We make test instruments for pharmaceutical quality laboratories, to order, about 40 of this kind a year. Our customers must show how long tablets take to break up in a warm liquid. Today an operator watches every tube with a stopwatch. They need a four-station tablet disintegration tester that finds and times the end of each tablet itself and reports to a computer.

Samples arrive at different times, so each station must start and stop alone. Each dips a six-tube basket into a standard low-form one-litre beaker, 105 mm across and 145 mm high, in a 37 °C water bath. Baskets, tubes, meshes and discs must follow USP <701>. After a test the basket lifts clear. The operator takes it off with one hand and rinses it whole under the tap. Media include dilute acid, and they get spilt. The tester stands on a bench below a shelf, and two people carry it.

| Need | Target or limit |
|---|---|
| Test movement | 55 mm stroke, 30 cycles a minute, equal times up and down |
| Mesh at bottom of stroke | at least 25 mm above the beaker's floor |
| Mesh at top of stroke | at least 15 mm under the surface; basket's top never submerged |
| Lifted out | at least 40 mm above the beaker's rim |
| Medium | 37 ± 2 °C, ready within 30 minutes from 20 °C |
| End of test | found separately for all 24 tablets |
| Taking a basket off | at most 40 N, no tool, no plug |
| Hand caught under a basket | at most 60 N |
| Power lost | baskets stay at their height, even when pulled |
| Space, without hose and cords | 800 wide, 400 deep, 750 mm high |
| Dry mass | 40 kg |
| Connections | 230 V mains, USB |
| Manufacturing cost | 9,000 euros, without the computer |

## Design

**What the beaker asks of a lift**

The travel comes first. The beaker is 143 mm deep inside. I let the basket stop 29 mm above its floor and lift it 46 mm over the rim, so the travel is 143 − 29 + 46 = 160 mm. The test uses only the lowest 55 mm. At 30 cycles a minute a sine movement peaks at 27.5 × π = 86 mm/s.

Two rows of two stations would add at least one 135 mm pitch to the depth. My single row already takes 341 mm over its outermost features, so two rows would reach 476 mm against 400. I put four stations in a row at 135 mm, which leaves 22 mm between beaker rims, with the heater at the right-hand end. Each basket hangs from an arm, 125 mm in front of its column. The columns stand behind the bath, and everything that moves them sits under a closed deck, away from the acid.

**One drive for stirring and lifting out**

A crank of 27.5 mm radius gives the test stroke, but lifting out then needs a second mechanism in every station. A lead screw does both. I take a 10 mm screw with 10 mm lead, which turns at 520 rpm at peak speed. The nut is screwed to the carriage, so the screw drives both strokes. If the carriage only rested on the nut, a trapped hand would feel just the weight, but friction would then set the time of the downstroke.

The motor cannot stand under the screw. Motor, brake and encoder are 86 mm long and the shaft 24. With travel, carriage, overruns and buffers that makes about 298 mm, and I have 224 between floor and beam. The machine would grow by 74 mm to 754, over the limit. So the motor stands beside the screw, shaft down, with a 1:1 toothed belt.

One lift moves about 1.4 kg, or 14 N. The rod's wiper adds up to 3 N, and drag and clinging liquid 5 N: about 22 N. At an estimated 66% efficiency, 0.16 N m gives 2π × 0.16 × 0.66 / 0.010 = 66 N. The 42 mm stepper is rated at 0.42 N m at 1.7 A, and its bridges supply 1.08 A, so there is torque to spare.

That spare force must not reach a hand. On the way down the current is set to 0.3 A, or 0.074 N m, which gives 31 N. With the weight, a hand feels 45 N until the encoder sees the lag and the lift backs off.

A screw this steep runs back under load, so each motor has a power-off brake of 0.25 N m. With 55% efficiency backward it holds 2π × 0.25 / (0.010 × 0.55) = 286 N. Pulling a basket off asks about 47 N, carrier included.

**Keeping the basket on its line**

The rod is hollow ground stainless shaft, 20 mm with a 2 mm wall, in two polymer bushes, 162.5 mm between centres. The screw stands 32 mm in front of the rod, on the basket's side, so its lift partly balances the basket's overhang. A 33 N pull at 125 mm bends the rod with 4.1 N m; its section modulus is 458 mm³, so the stress is 9 MPa.

An acetal roller in a grooved aluminium rail stops the rod from turning. In the groove and on its axle it has 0.2 mm of play together, 48.5 mm behind the rod, or about 0.5 mm at the basket. The basket has 6 mm of room all round in the beaker.

The arm is 12 mm black PVC, because it holds a coil and meets acid. PVC alone is limp, so a 3 mm stainless cap lies on top. If the cap carried everything at its front pair of arm screws, where about 35 mm of width remain, 33 N × 115 mm over 53 mm³ would give 72 MPa.

All four drives hang from one 8 mm aluminium beam under the deck. The column flanges screw through the deck into it, so the 1.5 mm sheet is clamped between them and need not guide anything. Rail and pillars seat in beam and foot plate, and a standoff ties each foot plate to the floor.

**A basket without a plug**

A camera would have to see through cloudy medium. I use the standard's disc on each tablet instead, with a copper ring in it and a sensing coil under the foot of each tube. As the tablet goes, the ring sinks towards the coil.

A plug for power and data would get wet at every change. The basket therefore hangs on three pairs of magnets, and two flat coils face each other through plastic skins of 1.2 mm. A three-lobed nose, 8.6 mm high, enters the arm only where the magnets face, and it takes side knocks. I estimate the magnets' hold at 33 N, against about 6 N of loaded basket.

The basket's plates are PVC and its stem is coated 316 tube. The coils lie potted and sealed in the lower plate, above the meshes. A spring presses the upper plate onto the glass tubes: 1.6 N/mm × 8.5 mm = 14 N. That plate lifts 9 mm, and 4.5 mm frees them. Three screws release the plate that holds the meshes.

**Warm water, and where spills go**

Developing a heater and pump for 40 machines a year would not pay, so I buy a 2 kW immersion circulator with float switch and cut-out. It stands on a fifth column, in an aluminium bracket that a cross pin sets for height and direction.

To the level mark the bath holds about 8.5 litres, and the beakers hold 3.1. Heating both by 17 K takes 11.6 × 4186 × 17 / 2000 = 413 s, or 7 minutes without losses. The bath is cemented from 8 mm cast acrylic and stands on four pads whose noses locate it under the baskets.

The deck's corners are welded, the column flanges have O-rings, and the panels close on foam tape. Vents are in the floor only. A folded strip leads water past the mains inlet and USB port.

**How it is made at 40 a year**

The cost aim rules out large tools. The housing is laser-cut and folded 304, most drive pieces are milled or turned from stock, and the bath's sheets are routed or laser-cut. Only the disc gets a mould, since 960 a year of that shape would be slow to mill. All four lifts share every piece. Motors, screws, bearings, glass and the 24 V, 150 W supply are bought.

**Cables**

The coupling's cable runs through a channel in the arm and down the hollow rod. It then rolls in a small energy chain at 28 mm radius, more than nine times its 3 mm diameter. Each station has its own board on a shared bus, and a main board links the bus to USB.

**Building and servicing**

Each drive is built on the bench, screwed to the beam, and raised into the hood. Columns follow from above, then rods, arms, floor and panels. Notches in the hood's rear flange let a driver reach the rod clamps. The nut's screws are tightened with the lift run down, so that nut and rod stand in line. Covers in the floor open to belts and motor screws. A beaker must be filled before it goes into a full bath: it displaces about 600 g there and weighs 250 g empty.

**Check against the brief**

- Movement: 55 mm at 30 cycles is within the drive's reach; timing to be tested.
- Mesh at the bottom: met. The basket's underside is 29 mm above the beaker's floor, and the mesh lies higher still.
- Immersion: I estimate that 745 to 785 ml meets both rules; to be tested.
- Lift-out: met, 46 mm.
- Temperature: to be tested. The water mark reaches only 70 mm up the beaker, so the upper medium relies on the basket's stirring.
- Finding 24 ends: to be tested, as is the link through the skins.
- Taking a basket off: 33 N estimated; to be tested.
- Caught hand: 45 N worked out, without the momentum of lift and motor, which must be added before release. A slipperier screw raises it, so to be tested.
- Power lost: met by calculation, 286 N against 47. There is no separate emergency stop; the mains switch cuts all four lifts, but it sits at the rear, and the brakes then hold a caught hand. A stop in front and a brake release must still be added.
- Space: met, 717 × 341 × 680 mm. The drain cock sets the width.
- Mass: about 30 kg estimated, but the pieces add up to 34 or 35; to be weighed.
- USP <701>: main sizes met, with plates 89 mm (88 to 92), tubes 77.5 (75 to 80), mesh openings 2.0 (1.8 to 2.2) and discs 20.7 (20.55 to 20.85). The discs' density is to be measured. Discs are allowed only where the monograph says so; the buyer must be asked about other tablets.
- Spilt acid and rinsing: not shown. Hydrochloric acid pits 304, so deck, rods and springs must be soaked in it, and coated if they suffer; the basket needs a leak test.
- Connections: met, but with two mains cords, since the circulator has its own.
- Cost: not costed. Shared lifts, the bought circulator and processes without large tools serve it.

One weakness stays open: the drain sits high enough for its nut to turn clear of the floor, so 9 mm of water, nearly a litre, stays behind and must be mopped out. Unless the buyer, yet to be asked, agrees to that, the floor needs a recess that lets the drain sit lower.

design.py (build123d, millimetres) builds the pieces and their assembly, and ends with product, the parts list, where each made piece names the folder of its shop programs. Its other words: bodies: what moves as one, the first standing still; joins: how the copies of a body hold; joints: a tree, each at 0 in the pose drawn; stops: copies that meet at the end of a range; couples: gears, screws, belts and cables; springs: their two ends; cables: drawn only; order: each copy with the way it comes from, and how far; show: about six seconds of the product at work; yearly: how many are made in a year; spec: the ratings, loads, sizes and flows of such a product; drives: what moves each axis; tools: tool points with their payload. Part 1 of 4:

FILE: design.py
"""Four-station automatic tablet disintegration tester."""

import math

from build123d import *


# ---------------------------------------------------------------- layout
PITCH = 135  # station to station
STATION_X = [(k - 2) * PITCH for k in range(4)]
BASKET_Y = 102  # from the front panel
REACH = 125  # basket axis to column axis
COLUMN_Y = BASKET_Y + REACH
TRAVEL = 160  # park to the bottom of the test stroke
STROKE = 55  # test stroke
OVERRUN = 3  # from each end of the travel to its buffer
DROP = [0, 6, 0, 6]  # how far each lift stands below park
LEAD_IN, EDGE = 0.5, 0.3  # chamfers
BRUSHED_EDGE = 0.25  # what brushing takes off the cut edges of panels and floor
PLAY = 0.1  # of seats and pilots
COARSE = {2.5: 0.45, 3: 0.5, 4: 0.7, 5: 0.8, 6: 1.0}  # thread pitches
CLEAR = {2.5: 2.9, 3: 3.4, 4: 4.5, 5: 5.5, 6: 6.6}  # clearance holes
CLINCH_HOLE = {3: 4.2, 4: 5.4, 6: 8.7}
SINK = 2.24  # head of an ISO 10642 screw, in diameters
STUD_FLANGE = 11  # of the weld studs: wider than the nut that clamps a lug on it

# ---------------------------------------------------------------- housing
WIDTH, HEIGHT = 700, 235
DEPTH = 320
SHEET, BEND_R = 1.5, 1.5
FLANGE = 25
RELIEF = BEND_R + SHEET + 0.8  # corner relief, from the outside
MITRE_GAP = 0.8
ACCESS_W, ACCESS_DEEP = 12, 10  # notches in the rear flange
FOOT_D, FOOT_H, FOOT_R, FOOT_X, FOOT_IN = 40, 20, 1, 311, 30
FOOT_SEAT = 5.6  # under its screw's head
DECK_Z = FOOT_H + HEIGHT
FLOOR_Z = FOOT_H + SHEET  # top of the floor pan
TAPE_W, TAPE_T, PANEL_GAP, PANEL_SPACER_D = 15, 3, 2, 9  # foam tape behind each panel, squeezed by a third
HOOD_Y = SHEET + PANEL_GAP  # its front flange
HOOD_D, HOOD_H = DEPTH - 2 * HOOD_Y, HEIGHT - SHEET
PAN_W, PAN_LIP_W = WIDTH - 6, WIDTH - 2 * FLANGE - 4
PANEL_W, PANEL_H = 690, HEIGHT - 1
PANEL_Z = FOOT_H + PANEL_H / 2
TAPE_L, TAPE_LOW, TAPE_HIGH = PANEL_W - 4, FOOT_H + 6, DECK_Z - 3.5
PANEL_SCREW_X, PANEL_SCREW_IN = (-313, 0, 313), 13
PANEL_SCREW_Z = (FOOT_H + PANEL_SCREW_IN, DECK_Z - PANEL_SCREW_IN)
FEET = [(x, y) for x in (-FOOT_X, FOOT_X) for y in (FOOT_IN, DEPTH - FOOT_IN)]
PAN_SCREWS = [(x, DEPTH / 2 + y) for x in (-336, 336) for y in (-110, 0, 110)]
VENT_W, VENT_L, VENT_PITCH, VENT_COUNT = 4, 60, 12, 8
PAN_VENTS = [(-30, 58), (105, 58)]  # in the floor only, where no spill reaches them
DRIP_W, DRIP_LEG, DRIP_L, DRIP_ANGLE, DRIP_Z = 70, 12, 18, 60, 162  # hood over inlet and port
HATCH, HATCH_Y, HATCH_R, HATCH_COVER, HATCH_SCREW_X = (47, 108), 161, 5, (78, 120), (-31, 31)  # under each belt

# ---------------------------------------------------------------- columns and arms
ROD_D, ROD_WALL, ROD_PLAY = 20, 2, 0.04  # hollow shaft, bought ground and polished to f7 (19.96 to 19.98)
TUBE_D, TUBE_WALL = 25, 2
GUIDE_TOP = DECK_Z + 208
BUSH_D, BUSH_L = 22, 20
BUSH_HIGH, BUSH_DEEP = 25, 50  # depths of the upper seat, and of the lower one, clear of the weld
WIPER_GROOVE_D, WIPER_GROOVE, WIPER_LAND = 23.4, 3, 1.2  # a closed groove, under a land
WIPER_SQUEEZE = 0.2  # of its rim, in that groove
WIPER_PROUD, WIPER_LIP, WIPER_PRELOAD = 1.3, 0.4, 0.1  # its free lip drags by 3 N at most
TUBE_PLAY = 0.04  # in its flange
COLLAR_D, COLLAR_T, COLLAR_SPIGOT = 58, 7, 29  # column flange
DECK_HOLE = COLLAR_SPIGOT + 0.4
COLLAR_R, COLLAR_ANGLES = 20, (90, 210, 330)
SEAL_BORE, SEAL_CORD = 48, 2  # O-ring, outside the flange's screws
SEAL_GROOVE, SEAL_DEEP = (SEAL_BORE, SEAL_BORE + 5.6), 1.5  # 25% squeeze
ARM_Z, ARM_W, ARM_T, CAP_T = 665, 53, 12, 3
ROD_FLANGE_T, ROD_BOSS_D, ROD_BOSS_H = 5, 26, 3
ROD_END = 1  # the rod stops on a shoulder so far above the flange's face
ARM_SCREW_R, ARM_ANGLES = 20, (90, 210, 330)
CAP_SCREWS = [(x, 38 - REACH) for x in (-16, 16)]
ARM_PIN_ANGLE, ARM_PIN_DEEP = 30, 4  # a dowel clocks the arm
CHANNEL_W, CHANNEL_DEEP, CHANNEL_L = 5, 7, 102
LINK, LINK_Y, LINK_BAY = (7, 20, 6.6), -60, (7.4, 24)  # the cable's plug, in a bay of the channel
ROD_NOTCH_W, ROD_NOTCH_L = 3.1, 6

# ---------------------------------------------------------------- lift drive, from the column's axis
BEAM_L, BEAM_W, BEAM_T = 604, 140, 8
BEAM_Z = DECK_Z - SHEET - BEAM_T
WINDOWS, WINDOW_R = [((74, -30), (64, 54)), ((79, 42), (56, 32))], 8  # middle and size; the cable's arch rises into the first
SEAT_DEEP, SEAT_RELIEF = 2.5, 5  # seats of rails and pillars
SCREW_Y, SCREW_D, SCREW_LEAD = -32, 10, 10
JOURNAL_D, BEARING_D, BEARING_B, BEARING_PASS = 6, 19, 6, 15  # ball bearing 626
BEARING_SEAT = BEARING_D - 0.02  # N7
SCREW_FLOAT = 1  # from the screw's upper shoulder to its floating bearing
NUT_D, NUT_L, NUT_FLANGE, NUT_FLANGE_T, NUT_HOLES = 20, 14, 36, 5, 20.5
NUT_BORE = NUT_D + 0.5  # in the carriage: the nut finds its place on the screw before it is tightened
NUT_SINK_D, NUT_SINK, NUT_SCREW_L = 6.5, 3, 16  # counterbores of its four screws
BELT_TEETH, BELT_PITCH, BELT_W, PULLEY_TEETH = 84, 2, 6, 20
BELT_C = (BELT_TEETH - PULLEY_TEETH) * BELT_PITCH / 2
PULLEY_D, PULLEY_L, PULLEY_HUB, SHAFT_D, SHAFT_FLAT = 16, 16, 7, 5, 0.5
PULLEY_Z = FLOOR_Z + 2
MOTOR_Y = SCREW_Y - BELT_C
MOTOR_S, MOTOR_L, MOTOR_HOLES, MOTOR_PILOT, MOTOR_SHAFT, ENCODER_H = 42.3, 40, 31, 22, 24, 16  # NEMA 17
BRAKE_L = 30
MOTOR_Z = PULLEY_Z + MOTOR_SHAFT
SLACKEN, TIGHTEN = 6, 1  # the motor slides so far in its slots; at 3 the belt passes a pulley's flange
BASE_W, BASE_T, BASE_SHELF, BASE_R = 46, 14, 4, 4
BASE_FRONT, BASE_STEP, BASE_REAR = -120, -68, 72
BASE_Z = MOTOR_Z - BASE_SHELF
SHOULDER_Z = BASE_Z + 2 * BEARING_B
RETAINER_D, RETAINER_T, RETAINER_R, RETAINER_ANGLES, RETAINER_TAP = 35, 2, 13, (90, 210, 330), 8
UPRIGHT_Z = BASE_Z + BASE_T - SEAT_DEEP
UPRIGHT_L = BEAM_Z + SEAT_DEEP - UPRIGHT_Z
UPRIGHT_TAP = 12
RAIL_W, RAIL_T, RAIL_Y, GROOVE_W, GROOVE_DEEP = 30, 20, 56, 16, 11
RAIL_SCREWS = [(x, RAIL_Y + 4.5) for x in (-10, 10)]
RAIL_TAP_Y = RAIL_SCREWS[0][1] - RAIL_Y
PILLAR_D = 10
PILLARS = [(x, -60) for x in (-16, 16)]
ROLLER_D, ROLLER_W, AXLE_D, AXLE_L, AXLE_TAP = GROOVE_W - 0.1, 5.8, 5, 6, 10
CARRIAGE_T, CARRIAGE_W, CARRIAGE_FRONT, CARRIAGE_REAR = 14, 32, -50, 45.5
TAIL_W, EAR_X, EAR_W, SLIT_W, CLAMP_X = 16, -27, 20, 4, -21.5
FLAG_Y, FLAG_T, FLAG_X, CARRIAGE_R = 30, 2, 24, 3.5
ROD_SEAT, CABLE_PASS, PIN_D, PIN_L, PIN_Z = 11.5, 15, 3, 8, 5.5
PIN_HOLE = PIN_D - 0.02
BUFFER_D, BUFFER_H, BUFFER_Y, BUFFER_SEAT = 12, 6, 33, 4
BUFFER_SEAT_D = BUFFER_D + 0.4
CARRIAGE_Z = BEAM_Z + BUFFER_SEAT - BUFFER_H - OVERRUN - CARRIAGE_T  # parked
ROD_Z = CARRIAGE_Z + CARRIAGE_T - ROD_SEAT
ROD_L = ARM_Z + ROD_END - ROD_Z
GUIDE_L = GUIDE_TOP - BEAM_Z
FORK_X, FORK_HOLES, FORK_H = 37, 19, 10
ARM_CABLE_D = 3  # the coupling's cable
CHAIN_W, CHAIN_H, CHAIN_ROOM, CHAIN_R, CHAIN_L = 10.7, 8, 7, 28, 240  # its energy chain: outside, clear width, bend radius and length
CHAIN_FLOOR, CHAIN_TAB, CHAIN_END, CHAIN_GRIP = 2, 4, 14, 5.5  # an end bracket: its floor, and from its screw to both ends and to the strain relief
LOOP_X, LOOP_FRONT = 48, -45  # the chain's plane, and its moving leg
LOOP_REAR = LOOP_FRONT + 2 * CHAIN_R
CLIP_X, CLIP_HOLE_X, CLIP_W, CLIP_BAND = 76, 9.5, 10, 1.2
CLIP_AXIS, CLIP_LEGS = ARM_CABLE_D / 2 + CLIP_BAND, 2 * CLIP_BAND
GRIP_X, GRIP_Y, GRIP_Z = 54, LOOP_FRONT + CHAIN_H / 2, 7  # the carriage's lug: its end, its front face, and the height of the chain's screw
GRIP_LUG, GRIP_TAP = 12, 8
HANGER_X, HANGER_Y, HANGER_W = 53, LOOP_REAR - CHAIN_H / 2, 22  # holds the chain's fixed end: its middle, and the face of its leg
HANGER_FOOT, HANGER_LEG, HANGER_EDGE = 15.5, 28.5, 5.5  # its holes lie so far from the edges
HANGER_DROP = HANGER_LEG - HANGER_EDGE
FRAME_STANDOFF, FRAME_STUD, FRAME_Y = 25, 8, 15  # ties each foot plate to the floor pan
FRAME_SEAT_D, FRAME_SEAT = 10, FLOOR_Z + FRAME_STANDOFF - BASE_Z
FRAME_HOLE = 5.5  # wide enough for the folded housing's scatter

# ---------------------------------------------------------------- basket, from its underside
# USP <701>: 745 to 785 ml of medium cover the mesh by 15 at the top of the stroke, and stay under the upper plate's top at its bottom.
BASKET_Z = 498  # parked
PLATE_D, LOWER_T, UPPER_T, UPPER_Z = 89, 8, 8, 81  # USP <701>: plates 88 to 92, 5 to 8.5 thick
TUBE_R, PLATE_HOLE = 27.5, 22
GLASS_D, GLASS_BORE, GLASS_L = 25, 21.5, 77.5  # USP <701>
GLASS_SEAT_D, LOWER_SEAT = 25.2, 2
MESH_T, MESH_OPEN, MESH_WIRE = 1.2, 2, 0.63  # USP <701>
MESH_PLATE_T, COIL_COVER_T = 2, 1  # the meshes lie at the underside, below the coils
RECESS_D = 86  # in the lower plate's underside: takes the coil cover, and centres the mesh plate
COIL_COVER_D, MESH_PLATE_D = RECESS_D - PLAY, RECESS_D - 3 * PLAY
MESH_SCREW_D, MESH_SCREW_L, MESH_SCREW_TAP = 2.5, 8, 6  # three screws hold the mesh plate to the rods' ends
MESH_Z, PLATE_Z = MESH_PLATE_T - MESH_T, MESH_PLATE_T + COIL_COVER_T
GLASS_Z = LOWER_T - LOWER_SEAT
UPPER_SEAT = GLASS_Z + GLASS_L - UPPER_Z
COIL_POCKET_D, COIL_POCKET, COIL_CORE, COIL_MIDDLE = 30, 4.7, 24.6, 36
COIL_D, COIL_BORE, COIL_H = 27, 25, 1.5
LEAD_R, LEAD_WAY, STEM_SEAL_L = 2.6, 1.2, 6  # the leads rise through a plug of sealant in the stem
BOSS_D, BOSS_Z, HUB_D, HUB_Z = 18, 19, 27, 98
BASKET_ROD_D, BASKET_ROD_R, BASKET_ROD_IN, BASKET_ROD_ANGLES = 4.5, 37, LOWER_T - PLATE_Z, (30, 150, 270)
BASKET_ROD_HOLE, BASKET_ROD_GUIDE, BASKET_ROD_PROUD = BASKET_ROD_D + PLAY, BASKET_ROD_D + 0.4, 3
BASKET_ROD_L = UPPER_Z + UPPER_T + BASKET_ROD_PROUD - LOWER_T + BASKET_ROD_IN
PROBE_D, PROBE_L, PROBE_R = 3, 14, 12
STEM_D, STEM_BORE, STEM_THREAD, STEM_PITCH, STEM_END, STEM_NECK, STEM_RELIEF = 14, 8, 12, 1, 14, 10.4, 2
HUB_BORE, HUB_CHAMFER = STEM_D + 0.3, 2
SLEEVE_D, SLEEVE_L = 18, 12  # lengthens the hub between the tubes
SPRING_D, SPRING_WIRE, SPRING_COILS, SPRING_FREE = 17.5, 1.4, 5, 45
NECK_D, NECK_H, CUP_H, CUP_CHAMFER, LID_H = 24, 10.5, 12, 1, 10
LID_Z = ARM_Z - BASKET_Z - LID_H
CUP_Z = LID_Z - CUP_H
STEM_L = CUP_Z - NECK_H - BOSS_Z  # between its shoulders
SPRING_L = CUP_Z - NECK_H - HUB_Z
RELEASE = 9  # lift of the upper plate; 4.5 frees the tubes
STOP_Z, STOP_TIP_R, STOP_L, DOG_D, DOG_L = 92, 5.5, 8, 2, 1.5  # a dog-point screw in the hub ends that lift
STOP_SLOT_W, STOP_SLOT_L, STOP_SLOT_R = 4, 14, 5.3  # the plate can sink 3, onto tubes of 75
STOP_SLOT_Z = STOP_Z + DOG_D / 2 + RELEASE - STOP_SLOT_L / 2 - BOSS_Z  # its middle, on the stem
CUP_SPIGOT, CUP_SPIGOT_H, CUP_BORE, CUP_LEDGE, CUP_WELL, CUP_WELL_D = 49, 1.5, 36, 7, 4, 28
CUP_SCREW_R, CUP_ANGLES, CUP_TAP = 21.5, (90, 210, 330), 8.5
GASKET_T, GASKET_GAP, GASKET_HOLE = 1, 0.8, 3.2  # under the coupling's lid, squeezed 20%
NOSE_FLAT, NOSE_R, NOSE_H, NOSE_CHAMFER = 13, 9, 8.6, 1  # three lobes: enters only where the magnets face, and bears a side touch
SOCKET_DEEP = NOSE_H + 2 * PLAY
MAGNET_D, MAGNET_H, MAGNET_R, MAGNET_ANGLES = 8, 6, 19, (30, 150, 270)
MAGNET_FACE_D, MAGNET_STEP = 5, 2  # stepped: set in from behind, their faces lie flush and their shoulders pull against a ledge
POT_D, POT_H, POT_SKIN = 22, 1.5, 1.2  # flat coupling coil on a ferrite disc, and the skin over it
DISC_D, DISC_H, DISC_HOLE, DISC_R, DISC_DRAFT = 20.7, 9.5, 2, 6, 0.6  # USP <701>
NOTCH_TOP, NOTCH_BOTTOM = (9.4, 2.6), (1.6, 1.6)  # width and depth
RING_R, RING_H = (2.05, 2.45), 0.25  # radii about the disc's holes
# The groove is in the top, so that the ring stays 5 above its coil. Its light filling offsets the copper: in acrylic of 1.18 to 1.19,
# the disc's specific gravity is 1.184 to 1.194 (USP <701>: 1.18 to 1.20).
RING_GROOVE, RING_DEEP = (2, 2.5), 2.5  # its inner wall centres the ring, its floor sets the height
RING_Z = DISC_H - RING_DEEP

# ---------------------------------------------------------------- bath
BATH_L, BATH_W, BATH_WALL = 670, 174, 8
PAD_D, PAD_H, PAD_CHAMFER = 20, 8, 1.5
PAD_NOSE_D, PAD_NOSE, PAD_STUD, PAD_SINK_D, PAD_SINK = 14, 3, 8, STUD_FLANGE + 1, 2
PAD_SEAT_D, PAD_SEAT, PAD_SLOT = 15, 3.5, 5  # round seats at the drain's end; slots at the other let the acrylic grow
PADS = [(x, y) for x in (-309, 309) for y in (-68, 68)]
BATH_Z = DECK_Z + PAD_H
WALL_H, SKIRT = 160, 7  # the end walls reach down past the floor
COVER_T, REBATE_W, REBATE_DEEP, COVER_PLAY, COVER_R = 5, 4, 3, 0.5, 10
COVER_Z = BATH_Z + WALL_H - REBATE_DEEP
INNER_L, INNER_W = BATH_L - 2 * BATH_WALL, BATH_W - 2 * BATH_WALL
BEAKER_D, BEAKER_H, BEAKER_WALL, BEAKER_RIM, BEAKER_HOLE = 105, 145, 2, 113, 106.5
SPOUT_TURN, SPOUT_DIP = (28, 28, -6, 0), 55  # the lip of each spout falls at that angle
LEVEL_X, LEVEL_Z, LEVEL_L, LEVEL_W, LEVEL_DEEP = 293, 114, 26, 1, 0.3  # the water's mark in the front wall
PEDESTAL_D, PEDESTAL_WALL, PEDESTAL_H, PEDESTAL_SEAT, PEDESTAL_HOLE = 40, 3, 37, 1, 6
PEDESTAL_HOLE_Z = (7, PEDESTAL_H - 7)  # let water in and air out
PEDESTAL_Z = BATH_Z + BATH_WALL - PEDESTAL_SEAT
DRAIN_Y, DRAIN_Z, DRAIN_D, DRAIN_PITCH = 55, 20, 13.157, 1.337  # G1/4, from the wall's middle and the floor's underside; its back nut turns clear of the floor
DRAIN_HOLE, DRAIN_THREAD, DRAIN_NUT_H = 13.5, 14.5, 4.5
DRAIN_WASHER_T, DRAIN_WASHER_GAP = 2, 1.6  # squeezed 20%
COCK_D, COCK_FLATS, COCK_HEX, COCK_BARREL, COCK_BODY = 16, 17, 3, 15, 18  # its hexagon, barrel and nose end so far from the washer
COCK_X, COCK_HEAD_D, COCK_HEAD_H = 9, 11, 3  # the plug's low head, on top of the barrel
COCK_BORE, COCK_PLUG_D, COCK_PLUG_L, COCK_SLOT, COCK_SLOT_DEEP = 5.5, 9, 13, 1.6, 1.5
TAIL_D, TAIL_BARB, COCK_L, HOSE_D = 8, 9, 30, 12

# ---------------------------------------------------------------- circulator, from the pump's axis on the underside of its base
PUMP_X, PUMP_Y, PUMP_Z = 272, 112, 445
HEAD_W, HEAD_RIB, HEAD_FRONT, HEAD_REAR, HEAD_LEAN = 132, 18, -71, 62, 16
HEAD_FOOT, HEAD_CHIN, HEAD_TOP, HEAD_PROUD = 14, 35, 181, 2
KEYPAD_W, KEYPAD_H, KEYPAD_Z, KEY_Z, DISPLAY_Z = 74, 103, 100.5, 97, 139
FASCIA_W, FASCIA_H, FASCIA_Z, SEAM, SEAM_DEEP = 93, 128, 102, 0.8, 0.6
FLOAT_AT, FLOAT_Z = (38, -20), -107
HEATER_X, HEATER_R, HEATER_D, HEATER_PITCH, HEATER_TURNS, HEATER_TOP = -7, 36.5, 6.5, 7.5, 4, -136
OPENING = (269, 112, 112, 98)  # in the bath's cover: middle and size
POST_OFF = COLUMN_Y - PUMP_Y
BRACKET_W, BRACKET_T, BRACKET_H, BRACKET_FRONT, BRACKET_STEP = 100, 12, 25, 38 - POST_OFF, 66 - POST_OFF
BRACKET_NECK, BRACKET_REAR, BRACKET_SLIT, BRACKET_CLAMP_Y = 40, 29, 2, 20
BRACKET_SCREWS = [(x, 51 - POST_OFF) for x in (-38, 38)]
BRACKET_Z = PUMP_Z - BRACKET_T
POST_TOP = BRACKET_Z + BRACKET_H
POST_L = POST_TOP - BEAM_Z
REST_D, REST_L, REST_DEEP = 5, BRACKET_NECK, 4  # the bracket's groove sits on a pin through the post: height and direction
REST_HOLE, REST_Z = REST_D - 0.02, BRACKET_Z + REST_DEEP - REST_D / 2

# ---------------------------------------------------------------- electrics
BOARD_T, BOARD_R, BOARD_HOLE = 1.6, 2, 3.2
STATION_BOARD, STATION_HOLES, STATION_BOARD_AT, STATION_STANDOFF = (76, 80), (68, 72), (68, 145), 10
MAIN_BOARD, MAIN_HOLES, MAIN_BOARD_AT, MAIN_STANDOFF = (64, 70), (56, 54), (STATION_X[0] + 66, 279), 25
BASKET_BOARD_D, BASKET_BOARD_T = CUP_BORE - 0.4, 1
# sockets: reference, then x, y and turn on the board
STATION_SOCKETS = {"J1": (-8, -30, 0), "J2": (14, -30, 0), "J3": (-30, -23.5, 90), "J4": (-30, -10, 90), "J5": (6, 34, 0), "J6": (28, 22, 90), "J8": (-30, 1, 90)}
MAIN_SOCKETS = {"J1": (16, -26, 0), "J2": (-3, -26, 0), "J3": (0, 32.7, 0)}
WIRE_PITCH = 1.27  # the basket board's two rows of wire holes: six coils, thermistor, coupling coil
WIRE_COLUMNS = [(k - 3.5) * WIRE_PITCH for k in range(8)]
VH_PITCH, VH_ROW, VH_HOLE, USB_LUG_HOLE, USB_LUGS = 3.96, 0.55, 1.7, 2.3, [(-6, -2), (6, -2)]
VH_H, XH_H, USB = 16.5, 9.8, (12, 16.6, 11)  # plugged heights; USB type B
SUPPLY, SUPPLY_AT, SUPPLY_HOLES = (159, 97, 30), (-215, 56), (117, 77)
SUPPLY_SPACER = 6  # keeps it off a wet floor
TERMINAL_X, TERMINAL_Y, TERMINAL_PITCH, TERMINAL_Z = 71, -40.75, 9.5, 17
INLET_AT, INLET_CUT, INLET_SCREWS = (MAIN_BOARD_AT[0], 120), (27.5, 47.5), (-20, 20)  # IEC 60320 C14
MAINS_AT, MAINS_BUNDLE, MAINS_HOLE_X = (-165, 215), 5, 10.5  # a clip holds the mains wires below the carriages' travel
MAINS_STANDOFF, MAINS_STANDOFF_D = 25, 7.1
EARTH_STUD, EARTH_D = 12, 3  # wire of 1.5 mm2
STAR_Y, STAR_Z = (303, 278, 230, 95, 42), 140  # studs on the hood's left wall: inlet, rear panel, floor pan, supply, front panel
EARTH_X, EARTH_Y, EARTH_Z = -312, 180, 95  # studs on floor pan and panels
PORT_AT, PORT_CUT = (MAIN_BOARD_AT[0], FOOT_H + MAIN_STANDOFF + BOARD_T + USB[2] / 2), (13.5, 12.5)

LOW = (Align.CENTER, Align.CENTER, Align.MIN)
HIGH = (Align.CENTER, Align.CENTER, Align.MAX)
FLIP = Rot(180, 0, 0)
TO_FRONT, TO_REAR = Rot(90, 0, 0), Rot(-90, 0, 0)  # where a piece's z then points
TO_LEFT, TO_RIGHT = Rot(0, -90, 0), Rot(0, 90, 0)


# ================================================================ patterns and features
def around(r, angles, x=0, y=0):
    return [(x + r * math.cos(math.radians(a)), y + r * math.sin(math.radians(a))) for a in angles]


def corners(w, h, x=0, y=0):
    return [(x + i * w / 2, y + j * h / 2) for i in (-1, 1) for j in (-1, 1)]


def at_stations(points):
    return [(x + u, v) for x in STATION_X for u, v in points]


def on_top(points, z):
    return [Pos(x, y, z) for x, y in points]


def from_below(points, z=0):
    return [Pos(x, y, z) * FLIP for x, y in points]


def half_section(points):
    """The (radius, z) outline of a round piece, ready to revolve."""
    with BuildSketch(Plane.XZ) as section:
        Polygon(*points, align=None)
    return section.sketch


def drilled(d, depth):
    """A blind hole that ends in the drill's point, at the current locations."""
    tip = d / 2 / math.tan(math.radians(59))
    add(Solid.revolve(Face(Wire.make_polygon([(0, 0, 0), (d / 2, 0, 0), (d / 2, 0, -depth), (0, 0, -depth - tip)])), 360, Axis.Z), mode=Mode.SUBTRACT)


def tap_drill_depth(d, depth):
    return depth + 3 * COARSE[d]


def tapped(d, depth):
    """A blind metric thread with its core hole, at the current locations."""
    drilled(d - COARSE[d], tap_drill_depth(d, depth))
    Cylinder(d / 2, depth, align=HIGH, mode=Mode.SUBTRACT)


def bored(d, depth, lead=LEAD_IN):
    """A flat-bottomed bore with a lead-in, at the current locations."""
    Cylinder(d / 2, depth, align=HIGH, mode=Mode.SUBTRACT)
    if lead:
        Cone(d / 2, d / 2 + lead, lead, align=HIGH, mode=Mode.SUBTRACT)


def countersunk(d, depth):
    bored(CLEAR[d], depth, (SINK * d - CLEAR[d]) / 2)


def tube_section(d, bore, length):
    return half_section([(bore / 2, 0), (d / 2, 0), (d / 2, length), (bore / 2, length)])


TUBES = around(TUBE_R, range(0, 360, 60))
COLUMNS_X = STATION_X + [PUMP_X]
COLLAR_SCREWS = around(COLLAR_R, COLLAR_ANGLES)
ARM_SCREWS = around(ARM_SCREW_R, ARM_ANGLES)
CUP_SCREWS = around(CUP_SCREW_R, CUP_ANGLES)
MAGNETS = around(MAGNET_R, MAGNET_ANGLES)
BASKET_RODS = around(BASKET_ROD_R, BASKET_ROD_ANGLES)
NUT_SCREWS = corners(NUT_HOLES, NUT_HOLES, 0, SCREW_Y)
MOTOR_SCREWS = corners(MOTOR_HOLES, MOTOR_HOLES, 0, MOTOR_Y)
RETAINER_SCREWS = around(RETAINER_R, RETAINER_ANGLES, 0, SCREW_Y)
UPRIGHT_SCREWS = RAIL_SCREWS + PILLARS
FORK_SCREWS = [(FORK_X, FLAG_Y + s * FORK_HOLES / 2) for s in (-1, 1)]
CLIP_SCREW = (CLIP_X, LOOP_REAR - CLIP_HOLE_X)
HANGER_HOLES = [(s * (HANGER_W / 2 - HANGER_EDGE), HANGER_FOOT - HANGER_EDGE) for s in (-1, 1)]
HANGER_SCREWS = [(HANGER_X + x, HANGER_Y + y) for x, y in HANGER_HOLES]
ARM_PINS = around(ARM_SCREW_R, [ARM_PIN_ANGLE])
HATCHES = at_stations([(0, HATCH_Y)])
HATCH_SCREWS = at_stations([(x, HATCH_Y) for x in HATCH_SCREW_X])
MAINS_POST = (MAINS_AT[0] - MAINS_HOLE_X, MAINS_AT[1])
FRAME_POSTS = at_stations([(0, COLUMN_Y + FRAME_Y)])
LEAD_WAYS = [(0, 0)] + around(LEAD_R, range(0, 360, 60))
STATION_POSTS = at_stations(corners(*STATION_HOLES, *STATION_BOARD_AT))
MAIN_POSTS = corners(*MAIN_HOLES, *MAIN_BOARD_AT)
SUPPLY_SCREWS = corners(*SUPPLY_HOLES, *SUPPLY_AT)
DISC_HOLES = [(0, 0)] + around(DISC_R, range(0, 360, 90))


def vent_slots(fields):
    return [(x + (k - (VENT_COUNT - 1) / 2) * VENT_PITCH, y) for x, y in fields for k in range(VENT_COUNT)]


# ================================================================ housing
def hood_shell():
    """The hood with its corners closed."""
    with BuildPart() as shell:
        Box(WIDTH, HOOD_D, HOOD_H, align=HIGH)
        fillet(shell.edges(), BEND_R + SHEET)
        with BuildPart(mode=Mode.SUBTRACT) as room:
            with Locations((0, 0, -SHEET)):
                Box(WIDTH - 2 * SHEET, HOOD_D - 2 * SHEET, HOOD_H - 2 * SHEET, align=HIGH)
            fillet(room.edges(), BEND_R)
        with Locations((0, 0, -FLANGE)):  # open at front, rear and bottom
            Box(WIDTH - 2 * FLANGE, DEPTH, HEIGHT, align=HIGH, mode=Mode.SUBTRACT)
    return shell.part


def make_corner_weld():
    """Closes a deck corner's relief and mitre, and is ground flush; origin on the front right corner."""
    with BuildPart() as weld:
        Box(2 * RELIEF, 2 * RELIEF, 2 * RELIEF)
        with Locations(Rot(0, 45, 0)):
            Box(MITRE_GAP, 2 * RELIEF, 2 * FLANGE, align=HIGH)
        add(Pos(-WIDTH / 2, HOOD_D / 2) * hood_shell(), mode=Mode.INTERSECT)
    return weld.part


def make_hood():
    """Deck and both sides from one blank; origin on the middle of the deck."""
    with BuildPart() as hood:
        add(hood_shell())
        with Locations(*on_top(corners(WIDTH, HOOD_D), 0)):  # corner reliefs
            Box(2 * RELIEF, 2 * RELIEF, 2 * RELIEF, mode=Mode.SUBTRACT)
        with Locations(*[(0, s * HOOD_D / 2, -HOOD_H) for s in (-1, 1)]):
            Box(WIDTH, 2 * RELIEF, 2 * RELIEF, mode=Mode.SUBTRACT)
        with Locations(*[Pos(x, y, 0) * Rot(0, math.copysign(45, x), 0) for x, y in corners(WIDTH, HOOD_D)]):  # mitres
            Box(MITRE_GAP, 2 * RELIEF, 2 * FLANGE, align=HIGH, mode=Mode.SUBTRACT)
        with Locations(*[Pos(x, 0, -PANEL_SCREW_IN) * TO_FRONT for x in PANEL_SCREW_X]):
            Cylinder(CLINCH_HOLE[4] / 2, DEPTH, mode=Mode.SUBTRACT)
        with BuildSketch(Plane.XZ.offset(-HOOD_D / 2)):  # a driver reaches the carriages' clamp screws here
            with Locations(*[(x + CLAMP_X, -FLANGE) for x in STATION_X]):
                SlotOverall(2 * ACCESS_DEEP, ACCESS_W, rotation=90)
        extrude(amount=SHEET, mode=Mode.SUBTRACT)
        with Locations(*from_below([(x, y - DEPTH / 2) for x, y in PAN_SCREWS], -HOOD_H)):
            bored(CLINCH_HOLE[4], SHEET, 0)
        with Locations(*[(x, COLUMN_Y - DEPTH / 2, 0) for x in COLUMNS_X]):
            bored(DECK_HOLE, SHEET, 0)
            with Locations(*COLLAR_SCREWS):
                bored(CLEAR[4], SHEET, 0)
    return hood.part


def pan_holes():
    """Diameter and places of each kind of hole in the floor pan, from the front panel."""
    return [(CLINCH_HOLE[6], FEET), (CLEAR[4], PAN_SCREWS), (CLINCH_HOLE[3], STATION_POSTS + MAIN_POSTS), (CLEAR[3], SUPPLY_SCREWS),
            (CLINCH_HOLE[4], HATCH_SCREWS), (FRAME_HOLE, FRAME_POSTS), (MAINS_STANDOFF_D, [MAINS_POST])]


def make_floor_pan():
    with BuildPart() as pan:
        with BuildSketch(Plane.YZ):
            with Locations((0, FLANGE)):
                RectangleRounded(HOOD_D, 2 * FLANGE, BEND_R + SHEET)
                RectangleRounded(HOOD_D - 2 * SHEET, 2 * (FLANGE - SHEET), BEND_R, mode=Mode.SUBTRACT)
                Rectangle(DEPTH, FLANGE, align=(Align.CENTER, Align.MIN), mode=Mode.SUBTRACT)
        extrude(amount=PAN_LIP_W / 2, both=True)
        Box(PAN_W, HOOD_D - 2 * RELIEF, SHEET, align=LOW)
        with Locations(*[Pos(x, 0, PANEL_SCREW_IN) * TO_FRONT for x in PANEL_SCREW_X]):
            Cylinder(CLINCH_HOLE[4] / 2, DEPTH, mode=Mode.SUBTRACT)
        with BuildSketch(Plane(origin=(0, -DEPTH / 2, 0))):
            for d, places in pan_holes():
                with Locations(*places):
                    Circle(d / 2)
            with Locations(*vent_slots(PAN_VENTS)):
                SlotOverall(VENT_L, VENT_W, rotation=90)
            with Locations(*HATCHES):
                RectangleRounded(*HATCH, HATCH_R)
        extrude(amount=SHEET, mode=Mode.SUBTRACT)
        underside = pan.faces().sort_by(Axis.Z)[0]
        openings = [edge for wire in underside.inner_wires() if len(wire.edges()) > 1 for edge in wire.edges()]
        ends = [edge for edge in underside.outer_wire().edges() if abs(edge.center().X) > PAN_LIP_W / 2 + RELIEF]
        chamfer(openings + ends, BRUSHED_EDGE)
    return pan.part


def make_belt_cover():
    """Behind it lie a lift's belt, pulleys and motor screws."""
    with BuildPart() as cover:
        with BuildSketch():
            RectangleRounded(*HATCH_COVER, HATCH_R)
            with Locations(*[(x, 0) for x in HATCH_SCREW_X]):
                Circle(CLEAR[4] / 2, mode=Mode.SUBTRACT)
        extrude(amount=SHEET)
    return cover.part


def panel_sketch():
    with BuildSketch() as panel:
        RectangleRounded(PANEL_W, PANEL_H, 1)
        with Locations(*[(x, z - PANEL_Z) for x in PANEL_SCREW_X for z in PANEL_SCREW_Z]):
            Circle(CLEAR[4] / 2, mode=Mode.SUBTRACT)
    return panel.sketch


def rear_panel_sketch():
    with BuildSketch() as panel:
        add(panel_sketch())
        with Locations((0, -PANEL_Z)):
            with Locations(INLET_AT):
                RectangleRounded(*INLET_CUT, 1.5, mode=Mode.SUBTRACT)
                with Locations(*[(x, 0) for x in INLET_SCREWS]):
                    Circle(CLINCH_HOLE[3] / 2, mode=Mode.SUBTRACT)
            with Locations(PORT_AT):
                RectangleRounded(*PORT_CUT, 0.8, mode=Mode.SUBTRACT)
    return panel.sketch


def brushed_panel(blank):
    with BuildPart() as panel:
        extrude(blank, SHEET)
        sides = panel.faces().filter_by(Axis.Z)
        chamfer([edge for side in sides for wire in side.wires() if len(wire.edges()) > 1 for edge in wire.edges()], BRUSHED_EDGE)
    return panel.part


def make_front_panel():
    return brushed_panel(panel_sketch())


def make_rear_panel():
    return brushed_panel(rear_panel_sketch())


def make_panel_seal():
    """Foam tape, laid round the inside of a panel and punched for the spacers; its y is the height over the bench."""
    with BuildPart() as seal:
        with BuildSketch():
            with Locations((0, (TAPE_LOW + TAPE_HIGH) / 2)):
                Rectangle(TAPE_L, TAPE_HIGH - TAPE_LOW)
                Rectangle(TAPE_L - 2 * TAPE_W, TAPE_HIGH - TAPE_LOW - 2 * TAPE_W, mode=Mode.SUBTRACT)
            with Locations(*[(x, z) for x in PANEL_SCREW_X for z in PANEL_SCREW_Z]):
                Circle(PANEL_SPACER_D / 2 + 0.25, mode=Mode.SUBTRACT)
        extrude(amount=TAPE_T / 2, both=True)
    return seal.part


def make_drip_hood():
    """Leads what runs down the rear panel past inlet and port; origin at the start of its bend."""
    with BuildPart() as hood:
        with BuildSketch(Plane.YZ):
            with BuildLine():
                leg = Line((-DRIP_LEG, SHEET / 2), (0, SHEET / 2))
                fold = JernArc(leg @ 1, leg % 1, BEND_R + SHEET / 2, DRIP_ANGLE)
                PolarLine(fold @ 1, DRIP_L, DRIP_ANGLE)
            trace(line_width=SHEET)
        extrude(amount=DRIP_W / 2, dir=(1, 0, 0), both=True)
    return hood.part


# ================================================================ lift drive
RAIL_RELIEFS = corners(RAIL_W - 3, RAIL_T - 3, 0, RAIL_Y)


def rail_pocket_sketch():
    with BuildSketch() as pocket:
        with Locations((0, RAIL_Y)):
            RectangleRounded(RAIL_W + PLAY, RAIL_T + PLAY, SEAT_RELIEF / 2)
    return pocket.sketch


def rail_seat():
    """The room under z = 0 that locates a rail's end, with a lead-in and relieved corners."""
    with BuildPart() as seat:
        extrude(rail_pocket_sketch(), -SEAT_DEEP)
        extrude(Pos(0, 0, -LEAD_IN) * rail_pocket_sketch(), LEAD_IN, taper=-45)
        with Locations(*RAIL_RELIEFS):
            Cylinder(SEAT_RELIEF / 2, SEAT_DEEP, align=HIGH)
    return seat.part


def beam_sketch():
    with BuildSketch() as blank:
        RectangleRounded(BEAM_L, BEAM_W, BASE_R)
        for middle, size in WINDOWS:
            with Locations(*at_stations([middle])):
                RectangleRounded(*size, WINDOW_R, mode=Mode.SUBTRACT)
    return blank.sketch


def make_drive_beam():
    """Carries the four drives and the post; origin on its underside, in the row of the columns."""
    with BuildPart() as beam:
        extrude(beam_sketch(), BEAM_T)
        seat = rail_seat()
        with Locations(*[Pos(x, 0) * Rot(0, 180, 0) for x in STATION_X]):
            add(seat, mode=Mode.SUBTRACT)
        with Locations(*[(x, 0, BEAM_T) for x in COLUMNS_X]):
            bored(COLLAR_SPIGOT + PLAY, BEAM_T)
            with Locations(*COLLAR_SCREWS):
                bored(4, BEAM_T, 0)
        with Locations(*on_top(at_stations(UPRIGHT_SCREWS), BEAM_T)):
            countersunk(4, BEAM_T)
        with Locations(*from_below(at_stations([(0, SCREW_Y)]))):
            bored(BEARING_SEAT, BEARING_B)
            bored(BEARING_PASS, BEAM_T, 0)
        for d, depth, lead, places in ((PILLAR_D + PLAY, SEAT_DEEP, LEAD_IN, PILLARS), (BUFFER_SEAT_D, BUFFER_SEAT, 0, [(0, BUFFER_Y)]), (3, BEAM_T, 0, FORK_SCREWS), (4, BEAM_T, 0, [CLIP_SCREW] + HANGER_SCREWS)):
            with Locations(*from_below(at_stations(places))):
                bored(d, depth, lead)
    return beam.part


def motor_slots_sketch():
    with BuildSketch() as slots:
        with Locations((0, (SLACKEN - TIGHTEN) / 2)):
            with Locations((0, MOTOR_Y)):
                SlotCenterToCenter(SLACKEN + TIGHTEN, MOTOR_PILOT + 2 * PLAY, rotation=90)
            with Locations(*MOTOR_SCREWS):
                SlotCenterToCenter(SLACKEN + TIGHTEN, CLEAR[3], rotation=90)
    return slots.sketch


def foot_plate_sketch():
    with BuildSketch() as outline:
        with Locations((0, (BASE_FRONT + BASE_REAR) / 2)):
            RectangleRounded(BASE_W, BASE_REAR - BASE_FRONT, BASE_R)
    return outline.sketch


def make_foot_plate():
    """Carries the screw's fixed bearings, the motor, the rail and the pillars."""
    with BuildPart() as plate:
        extrude(foot_plate_sketch(), BASE_T)
        with Locations((0, BASE_STEP, BASE_SHELF)):
            Box(BASE_W, BASE_STEP - BASE_FRONT, BASE_T, align=(Align.CENTER, Align.MAX, Align.MIN), mode=Mode.SUBTRACT)
        extrude(motor_slots_sketch(), BASE_SHELF, mode=Mode.SUBTRACT)
        add(Pos(0, 0, BASE_T) * rail_seat(), mode=Mode.SUBTRACT)
        with Locations(*on_top(PILLARS, BASE_T)):
            bored(PILLAR_D + PLAY, SEAT_DEEP)
        with Locations(*from_below([(0, SCREW_Y)])):
            bored(BEARING_SEAT, 2 * BEARING_B)
            bored(BEARING_PASS, BASE_T, 0)
        with Locations(*from_below(RETAINER_SCREWS)):
            tapped(3, RETAINER_TAP)
        with Locations(*from_below(UPRIGHT_SCREWS)):
            countersunk(4, BASE_T)
        with Locations(*from_below([(0, FRAME_Y)])):
            CounterBoreHole(4 / 2, FRAME_SEAT_D / 2, FRAME_SEAT)
    return plate.part


def make_retainer():
    with BuildPart() as retainer:
        with BuildSketch():
            Circle(RETAINER_D / 2)
            Circle(BEARING_PASS / 2, mode=Mode.SUBTRACT)
            with Locations(*around(RETAINER_R, RETAINER_ANGLES)):
                Circle(CLEAR[3] / 2, mode=Mode.SUBTRACT)
        extrude(amount=RETAINER_T)
    return retainer.part


RAIL_TAPS = [(x, RAIL_TAP_Y) for x, _ in RAIL_SCREWS]


def rail_sketch():
    """The rail as seen from the rod."""
    with BuildSketch(Plane.XZ) as outline:
        Rectangle(RAIL_W, UPRIGHT_L, align=(Align.CENTER, Align.MIN))
        chamfer(outline.vertices(), LEAD_IN)
    return outline.sketch


def make_rail():
    """The roller runs in its groove and keeps the rod from turning."""
    with BuildPart() as rail:
        extrude(rail_sketch(), RAIL_T / 2, both=True)
        sides = rail.edges().group_by(Axis.Y)
        chamfer(sides[0] + sides[-1], LEAD_IN)
        with Locations((0, -RAIL_T / 2)):
            Box(GROOVE_W, 2 * GROOVE_DEEP, UPRIGHT_L, align=LOW, mode=Mode.SUBTRACT)
        with Locations(*on_top(RAIL_TAPS, UPRIGHT_L), *from_below(RAIL_TAPS)):
            tapped(4, UPRIGHT_TAP)
    return rail.part


def make_pillar():
    with BuildPart() as pillar:
        Cylinder(PILLAR_D / 2, UPRIGHT_L, align=LOW)
        chamfer(pillar.edges().filter_by(GeomType.CIRCLE), LEAD_IN)
        with Locations(Pos(0, 0, UPRIGHT_L), FLIP):
            tapped(4, UPRIGHT_TAP)
    return pillar.part


def carriage_sketch():
    w, t, e = CARRIAGE_W / 2, TAIL_W / 2, EAR_W / 2
    flag = [(t, FLAG_Y - FLAG_T / 2), (FLAG_X, FLAG_Y - FLAG_T / 2), (FLAG_X, FLAG_Y + FLAG_T / 2), (t, FLAG_Y + FLAG_T / 2)]
    grip = [(w, GRIP_Y), (GRIP_X, GRIP_Y), (GRIP_X, GRIP_Y + GRIP_LUG), (w, GRIP_Y + GRIP_LUG)]
    with BuildSketch() as outline:
        Polygon((-w, CARRIAGE_FRONT), (w, CARRIAGE_FRONT), *grip, (w, e), (t, e + w - t), *flag, (t, CARRIAGE_REAR), (-t, CARRIAGE_REAR), (-t, e + w - t), (-w, e), (EAR_X, e), (EAR_X, -e), (-w, -e), align=None)
        fillet([v for v in outline.vertices() if EAR_X < v.X < FLAG_X and v.Y < CARRIAGE_REAR], CARRIAGE_R)
    return outline.sketch


def make_carriage():
    """Clamps the rod's foot and is screwed to the lead nut; carries the roller, the chain's end and the light barrier's flag."""
    with BuildPart() as carriage:
        extrude(carriage_sketch(), CARRIAGE_T)
        with Locations((0, 0, CARRIAGE_T)):
            bored(ROD_D, ROD_SEAT)
        with Locations(FLIP):
            bored(CABLE_PASS, CARRIAGE_T)
        Box(-EAR_X, SLIT_W, CARRIAGE_T, align=(Align.MAX, Align.CENTER, Align.MIN), mode=Mode.SUBTRACT)
        with Locations(*from_below([(0, SCREW_Y)])):
            bored(NUT_BORE, CARRIAGE_T)
        with Locations(*on_top(NUT_SCREWS, CARRIAGE_T)):
            CounterBoreHole(CLEAR[3] / 2, NUT_SINK_D / 2, NUT_SINK)
        with Locations(Pos(CLAMP_X, EAR_W / 2, CARRIAGE_T / 2) * TO_REAR):
            bored(CLEAR[4], EAR_W / 2, 0)
            bored(4, EAR_W, 0)
        with Locations(Pos(0, CARRIAGE_REAR, CARRIAGE_T / 2) * TO_REAR):
            tapped(4, AXLE_TAP)
        with Locations(Pos(CARRIAGE_W / 2, 0, PIN_Z) * TO_RIGHT):
            bored(PIN_HOLE, PIN_L, 0)
        with Locations(Pos(LOOP_X, GRIP_Y, GRIP_Z) * TO_FRONT):
            tapped(3, GRIP_TAP)
    return carriage.part


def make_chain_hanger():
    """Holds the chain's fixed end; origin on the beam's underside, in the plane of the leg's rear face."""
    with BuildPart() as hanger:
        with BuildSketch(Plane.YZ):
            with BuildLine():
                FilletPolyline((HANGER_FOOT, -SHEET / 2), (-SHEET / 2, -SHEET / 2), (-SHEET / 2, -HANGER_LEG), radius=BEND_R + SHEET / 2)
            trace(line_width=SHEET)
        extrude(amount=HANGER_W / 2, dir=(1, 0, 0), both=True)
        with Locations(*HANGER_HOLES):
            bored(CLEAR[4], SHEET, 0)
        with Locations(Pos(LOOP_X - HANGER_X, 0, -HANGER_DROP) * TO_REAR):
            bored(CLINCH_HOLE[3], SHEET, 0)
    return hanger.part


ROLLER_OUTSIDE = [(ROLLER_D / 2 - LEAD_IN, ROLLER_W), (ROLLER_D / 2, ROLLER_W - LEAD_IN), (ROLLER_D / 2, LEAD_IN), (ROLLER_D / 2 - LEAD_IN, 0)]
ROLLER_BORE = AXLE_D + 0.1


def make_roller():
    with BuildPart() as roller:
        revolve(half_section([(ROLLER_BORE / 2, ROLLER_W), *ROLLER_OUTSIDE, (ROLLER_BORE / 2, 0)]), Axis.Z)
    return roller.part


# ================================================================ columns and arms
def make_guide_tube():
    with BuildPart() as tube:
        revolve(tube_section(TUBE_D, TUBE_D - 2 * TUBE_WALL, GUIDE_L), Axis.Z)
        with Locations((0, 0, GUIDE_L)):
            bored(BUSH_D, BUSH_HIGH, EDGE)
        with Locations((0, 0, GUIDE_L - WIPER_LAND)):
            bored(WIPER_GROOVE_D, WIPER_GROOVE, 0)
        with Locations(FLIP):
            bored(BUSH_D, BUSH_DEEP, EDGE)
        chamfer(tube.edges().filter_by(GeomType.CIRCLE).group_by(SortBy.RADIUS)[-1], EDGE)
    return tube.part


def make_post():
    with BuildPart() as post:
        revolve(tube_section(TUBE_D, TUBE_D - 2 * TUBE_WALL, POST_L), Axis.Z)
        chamfer(post.edges().filter_by(GeomType.CIRCLE).group_by(SortBy.RADIUS)[-1], LEAD_IN)
        with Locations(Pos(0, 0, REST_Z - BEAM_Z) * TO_RIGHT):
            Hole(REST_HOLE / 2)
    return post.part


COLLAR_DOWN = DECK_Z - BEAM_Z

def make_column_flange():
    """Origin on the deck; its spigot passes through the deck into the beam."""
    r, s, b = COLLAR_D / 2, COLLAR_SPIGOT / 2, (TUBE_D + TUBE_PLAY) / 2
    with BuildPart() as flange:
        revolve(half_section([(b, -COLLAR_DOWN), (s - LEAD_IN, -COLLAR_DOWN), (s, LEAD_IN - COLLAR_DOWN), (s, 0), (r, 0), (r, COLLAR_T - LEAD_IN), (r - LEAD_IN, COLLAR_T), (b + LEAD_IN, COLLAR_T), (b, COLLAR_T - LEAD_IN)]), Axis.Z)
        revolve(tube_section(SEAL_GROOVE[1], SEAL_GROOVE[0], SEAL_DEEP), Axis.Z, mode=Mode.SUBTRACT)
        with Locations(*on_top(COLLAR_SCREWS, COLLAR_T)):
            countersunk(4, COLLAR_T)
    return flange.part


def rod_notch_sketch():
    """The carriage's pin clocks the rod by this notch."""
    with BuildSketch(Plane.YZ) as notch:
        SlotOverall(2 * ROD_NOTCH_L, ROD_NOTCH_W, rotation=90)
    return notch.sketch


def make_lift_rod():
    with BuildPart() as rod:
        revolve(tube_section(ROD_D - ROD_PLAY, ROD_D - 2 * ROD_WALL, ROD_L), Axis.Z)
        chamfer(rod.edges().group_by(Axis.Z)[0].sort_by(SortBy.RADIUS)[-1], LEAD_IN)
        extrude(rod_notch_sketch(), ROD_D, dir=(1, 0, 0), mode=Mode.SUBTRACT)
    return rod.part


def make_rod_flange():
    """Origin under the arm."""
    r, s, b = ARM_W / 2, ROD_BOSS_D / 2, ROD_D / 2
    with BuildPart() as flange:
        revolve(half_section([(b, LEAD_IN - ROD_FLANGE_T), (b + LEAD_IN, -ROD_FLANGE_T), (r - LEAD_IN, -ROD_FLANGE_T), (r, LEAD_IN - ROD_FLANGE_T), (r, 0), (s, 0), (s, ROD_BOSS_H - LEAD_IN), (s - LEAD_IN, ROD_BOSS_H), (b - ROD_WALL, ROD_BOSS_H), (b - ROD_WALL, ROD_END), (b, ROD_END)]), Axis.Z)
        for d, places in ((4, ARM_SCREWS), (PIN_HOLE, ARM_PINS)):
            with Locations(*places):
                bored(d, ROD_FLANGE_T, 0)
    return flange.part


def arm_sketch():
    with BuildSketch() as outline:
        with Locations((0, -REACH / 2)):
            SlotCenterToCenter(REACH, ARM_W, rotation=90)
    return outline.sketch


ARM_MAGNETS = [(x, y - REACH) for x, y in MAGNETS]
ARM_POT_DEEP = ARM_T - SOCKET_DEEP - POT_SKIN


def nose_sketch(grow=0):
    """A rounded triangle, with a flat toward each magnet."""
    with BuildSketch() as nose:
        RegularPolygon(NOSE_FLAT + grow, 3, major_radius=False, rotation=90)
        fillet(nose.vertices(), NOSE_R + grow)
    return nose.sketch


def link_bay_sketch():
    with BuildSketch() as bay:
        with Locations((0, LINK_Y)):
            RectangleRounded(*LINK_BAY, CHANNEL_W / 2 + PLAY)
    return bay.sketch


def make_arm():
    """Origin on the rod's axis; its front end is the upper half of the coupling."""
    with BuildPart() as arm:
        extrude(arm_sketch(), ARM_T)
        chamfer(arm.edges().group_by(Axis.Z)[0], LEAD_IN)
        with Locations(FLIP):
            bored(ROD_BOSS_D + PLAY, ARM_T)
        extrude(Pos(0, -REACH) * nose_sketch(PLAY), SOCKET_DEEP, mode=Mode.SUBTRACT)
        extrude(Pos(0, -REACH) * nose_sketch(PLAY + NOSE_CHAMFER), NOSE_CHAMFER, taper=45, mode=Mode.SUBTRACT)
        with Locations((0, -REACH, ARM_T)):
            bored(POT_D + PLAY, ARM_POT_DEEP)
        for length, depth in ((CHANNEL_L, CHANNEL_DEEP), (REACH, ARM_POT_DEEP)):  # cable channel, shallow over the socket
            with BuildSketch(Plane.XY.offset(ARM_T)):
                SlotCenterPoint((0, -length / 2), (0, 0), CHANNEL_W)
            extrude(amount=-depth, mode=Mode.SUBTRACT)
        extrude(Pos(0, 0, ARM_T) * link_bay_sketch(), -CHANNEL_DEEP, mode=Mode.SUBTRACT)
        with Locations(*from_below(ARM_PINS)):
            bored(PIN_D + PLAY, ARM_PIN_DEEP, EDGE)
        with Locations(*on_top(ARM_MAGNETS, ARM_T)):
            bored(MAGNET_D + PLAY, ARM_T - MAGNET_STEP, EDGE)
            bored(MAGNET_FACE_D + PLAY, ARM_T, 0)
        for d, places in ((CLEAR[4], ARM_SCREWS), (4, CAP_SCREWS)):
            with Locations(*on_top(places, ARM_T)):
                bored(d, ARM_T, 0)
    return arm.part


def make_arm_cap():
    with BuildPart() as cap:
        extrude(arm_sketch(), CAP_T)
        with Locations(*on_top(ARM_SCREWS + CAP_SCREWS, CAP_T)):
            countersunk(4, CAP_T)
    return cap.part


def bracket_sketch():
    w, n = BRACKET_W / 2, BRACKET_NECK / 2
    with BuildSketch() as outline:
        Polygon((-w, BRACKET_FRONT), (w, BRACKET_FRONT), (w, BRACKET_STEP), (n, -n), (n, BRACKET_REAR), (-n, BRACKET_REAR), (-n, -n), (-w, BRACKET_STEP), align=None)
        fillet([v for v in outline.vertices() if abs(v.Y + n) > 1], 4)
        fillet([v for v in outline.vertices() if abs(v.Y + n) < 1], 10)
    return outline.sketch


BRACKET_SINK_D, BRACKET_SINK = 10, 6


def make_bracket():
    """Clamps on the post and carries the circulator on its shelf; origin on the post's axis."""
    with BuildPart() as bracket:
        extrude(bracket_sketch(), BRACKET_H)
        with Locations((0, BRACKET_STEP, BRACKET_T)):
            Box(BRACKET_W, BRACKET_W, BRACKET_H, align=(Align.CENTER, Align.MAX, Align.MIN), mode=Mode.SUBTRACT)
        with Locations(FLIP):
            bored(TUBE_D + PLAY, BRACKET_H)
        with BuildSketch(Plane.YZ):  # groove for the post's pin
            Rectangle(REST_D + PLAY, 2 * REST_DEEP)
            RegularPolygon((REST_D + PLAY) / 2 + LEAD_IN, 4)
        extrude(amount=BRACKET_NECK / 2, both=True, mode=Mode.SUBTRACT)
        with Locations(*from_below(BRACKET_SCREWS)):
            CounterBoreHole(CLEAR[5] / 2, BRACKET_SINK_D / 2, BRACKET_SINK)
        Box(BRACKET_SLIT, BRACKET_REAR, BRACKET_H, align=(Align.CENTER, Align.MIN, Align.MIN), mode=Mode.SUBTRACT)
        with Locations(Pos(BRACKET_NECK / 2, BRACKET_CLAMP_Y, BRACKET_H / 2) * TO_RIGHT):
            bored(CLEAR[5], BRACKET_NECK / 2, 0)
            bored(5, BRACKET_NECK, 0)
    return bracket.part


# ================================================================ basket
def coil_pocket_sketch():
    """The room of the six sensing coils and their leads, round six cores."""
    with BuildSketch() as pocket:
        Circle(COIL_MIDDLE / 2)
        with Locations(*TUBES):
            Circle(COIL_POCKET_D / 2)
        pocket_edge = max(pocket.faces(), key=lambda f: f.area).outer_wire()
        add(Face(pocket_edge), mode=Mode.REPLACE)
        with Locations(*TUBES):
            Circle(COIL_CORE / 2, mode=Mode.SUBTRACT)
    return pocket.sketch


def make_lower_plate():
    r, b = PLATE_D / 2, BOSS_D / 2
    with BuildPart() as plate:
        revolve(half_section([(STEM_THREAD / 2, 0), (r - EDGE, 0), (r, EDGE), (r, LOWER_T - LEAD_IN), (r - LEAD_IN, LOWER_T), (b, LOWER_T), (b, BOSS_Z), (STEM_THREAD / 2, BOSS_Z)]), Axis.Z)
        with Locations(FLIP):
            bored(RECESS_D, PLATE_Z, EDGE)
        extrude(coil_pocket_sketch(), COIL_POCKET, dir=(0, 0, 1), mode=Mode.SUBTRACT)
        with Locations(*on_top(TUBES, LOWER_T)):
            bored(GLASS_SEAT_D, LOWER_SEAT, EDGE)
            bored(PLATE_HOLE, LOWER_T, 0)
        with Locations(*on_top(BASKET_RODS, LOWER_T)):
            bored(BASKET_ROD_HOLE, BASKET_ROD_IN, 0)
        with Locations((0, -PROBE_R, LOWER_T)):
            bored(PROBE_D + PLAY, LOWER_T, 0)
    return plate.part


def make_coil_cover():
    """Solvent-welded into the lower plate's recess and onto its six cores, so that the medium never reaches the coils."""
    with BuildPart() as cover:
        Cylinder(COIL_COVER_D / 2, COIL_COVER_T, align=LOW)
        with Locations(*TUBES):
            Hole(PLATE_HOLE / 2)
        with Locations(*BASKET_RODS):
            Hole(CLEAR[MESH_SCREW_D] / 2)
    return cover.part


def make_mesh_plate():
    """Holds the six meshes against the coil cover. With its three screws out it drops from its recess, and each mesh lifts from its seat."""
    with BuildPart() as plate:
        Cylinder(MESH_PLATE_D / 2, MESH_PLATE_T, align=LOW)
        chamfer(plate.edges().filter_by(GeomType.CIRCLE), EDGE)
        with Locations(*on_top(TUBES, MESH_PLATE_T)):
            bored(GLASS_SEAT_D, MESH_T, EDGE)
            Hole(PLATE_HOLE / 2)
        with Locations(*from_below(BASKET_RODS)):
            countersunk(MESH_SCREW_D, MESH_PLATE_T)
    return plate.part


def make_upper_plate():
    """Slides on the stem; the spring presses it onto the tubes."""
    r, h, s, b, top = PLATE_D / 2, HUB_D / 2, SLEEVE_D / 2, HUB_BORE / 2, HUB_Z - UPPER_Z
    with BuildPart() as plate:
        revolve(half_section([(b, -SLEEVE_L), (s, -SLEEVE_L), (s, 0), (r - LEAD_IN, 0), (r, LEAD_IN), (r, UPPER_T - LEAD_IN), (r - LEAD_IN, UPPER_T), (h, UPPER_T), (h, top - HUB_CHAMFER), (h - HUB_CHAMFER, top), (b, top)]), Axis.Z)
        chamfer(plate.edges().filter_by(GeomType.CIRCLE).group_by(SortBy.RADIUS)[0], LEAD_IN)
        with Locations(*from_below(TUBES)):
            bored(GLASS_SEAT_D, UPPER_SEAT, EDGE)
            bored(PLATE_HOLE, UPPER_T, 0)
        with Locations(*from_below(BASKET_RODS)):
            bored(BASKET_ROD_GUIDE, UPPER_T, EDGE)
        with Locations(Pos(0, h, STOP_Z - UPPER_Z) * TO_REAR):
            bored(3, h, 0)
    return plate.part


def make_basket_rod():
    with BuildPart() as rod:
        Cylinder(BASKET_ROD_D / 2, BASKET_ROD_L, align=LOW)
        chamfer(rod.edges().filter_by(GeomType.CIRCLE), EDGE)
        with Locations(FLIP):
            tapped(MESH_SCREW_D, MESH_SCREW_TAP)
    return rod.part


# one threaded end of the stem: radius, and distance out from the shoulder
STEM_TIP = [(STEM_THREAD / 2 - 0.7, STEM_END), (STEM_THREAD / 2, STEM_END - 0.7), (STEM_THREAD / 2, STEM_RELIEF), (STEM_NECK / 2, STEM_RELIEF), (STEM_NECK / 2, 0), (STEM_D / 2, 0)]


def make_stem():
    """Origin at the lower shoulder; the coils' leads run up its bore. It is glued in with its slot toward the stop screw."""
    with BuildPart() as stem:
        revolve(half_section([(STEM_BORE / 2, -STEM_END), *[(r, -z) for r, z in STEM_TIP], *[(r, STEM_L + z) for r, z in STEM_TIP[::-1]], (STEM_BORE / 2, STEM_L + STEM_END)]), Axis.Z)
        with BuildSketch(Plane.XZ.offset(-STOP_SLOT_R)):
            with Locations((0, STOP_SLOT_Z)):
                SlotOverall(STOP_SLOT_L, STOP_SLOT_W, rotation=90)
        extrude(amount=-STEM_D / 2, mode=Mode.SUBTRACT)
    return stem.part


def make_spring():
    with BuildPart() as spring:
        revolve(tube_section(SPRING_D, SPRING_D - 2 * SPRING_WIRE, SPRING_L), Axis.Z)
    return spring.part
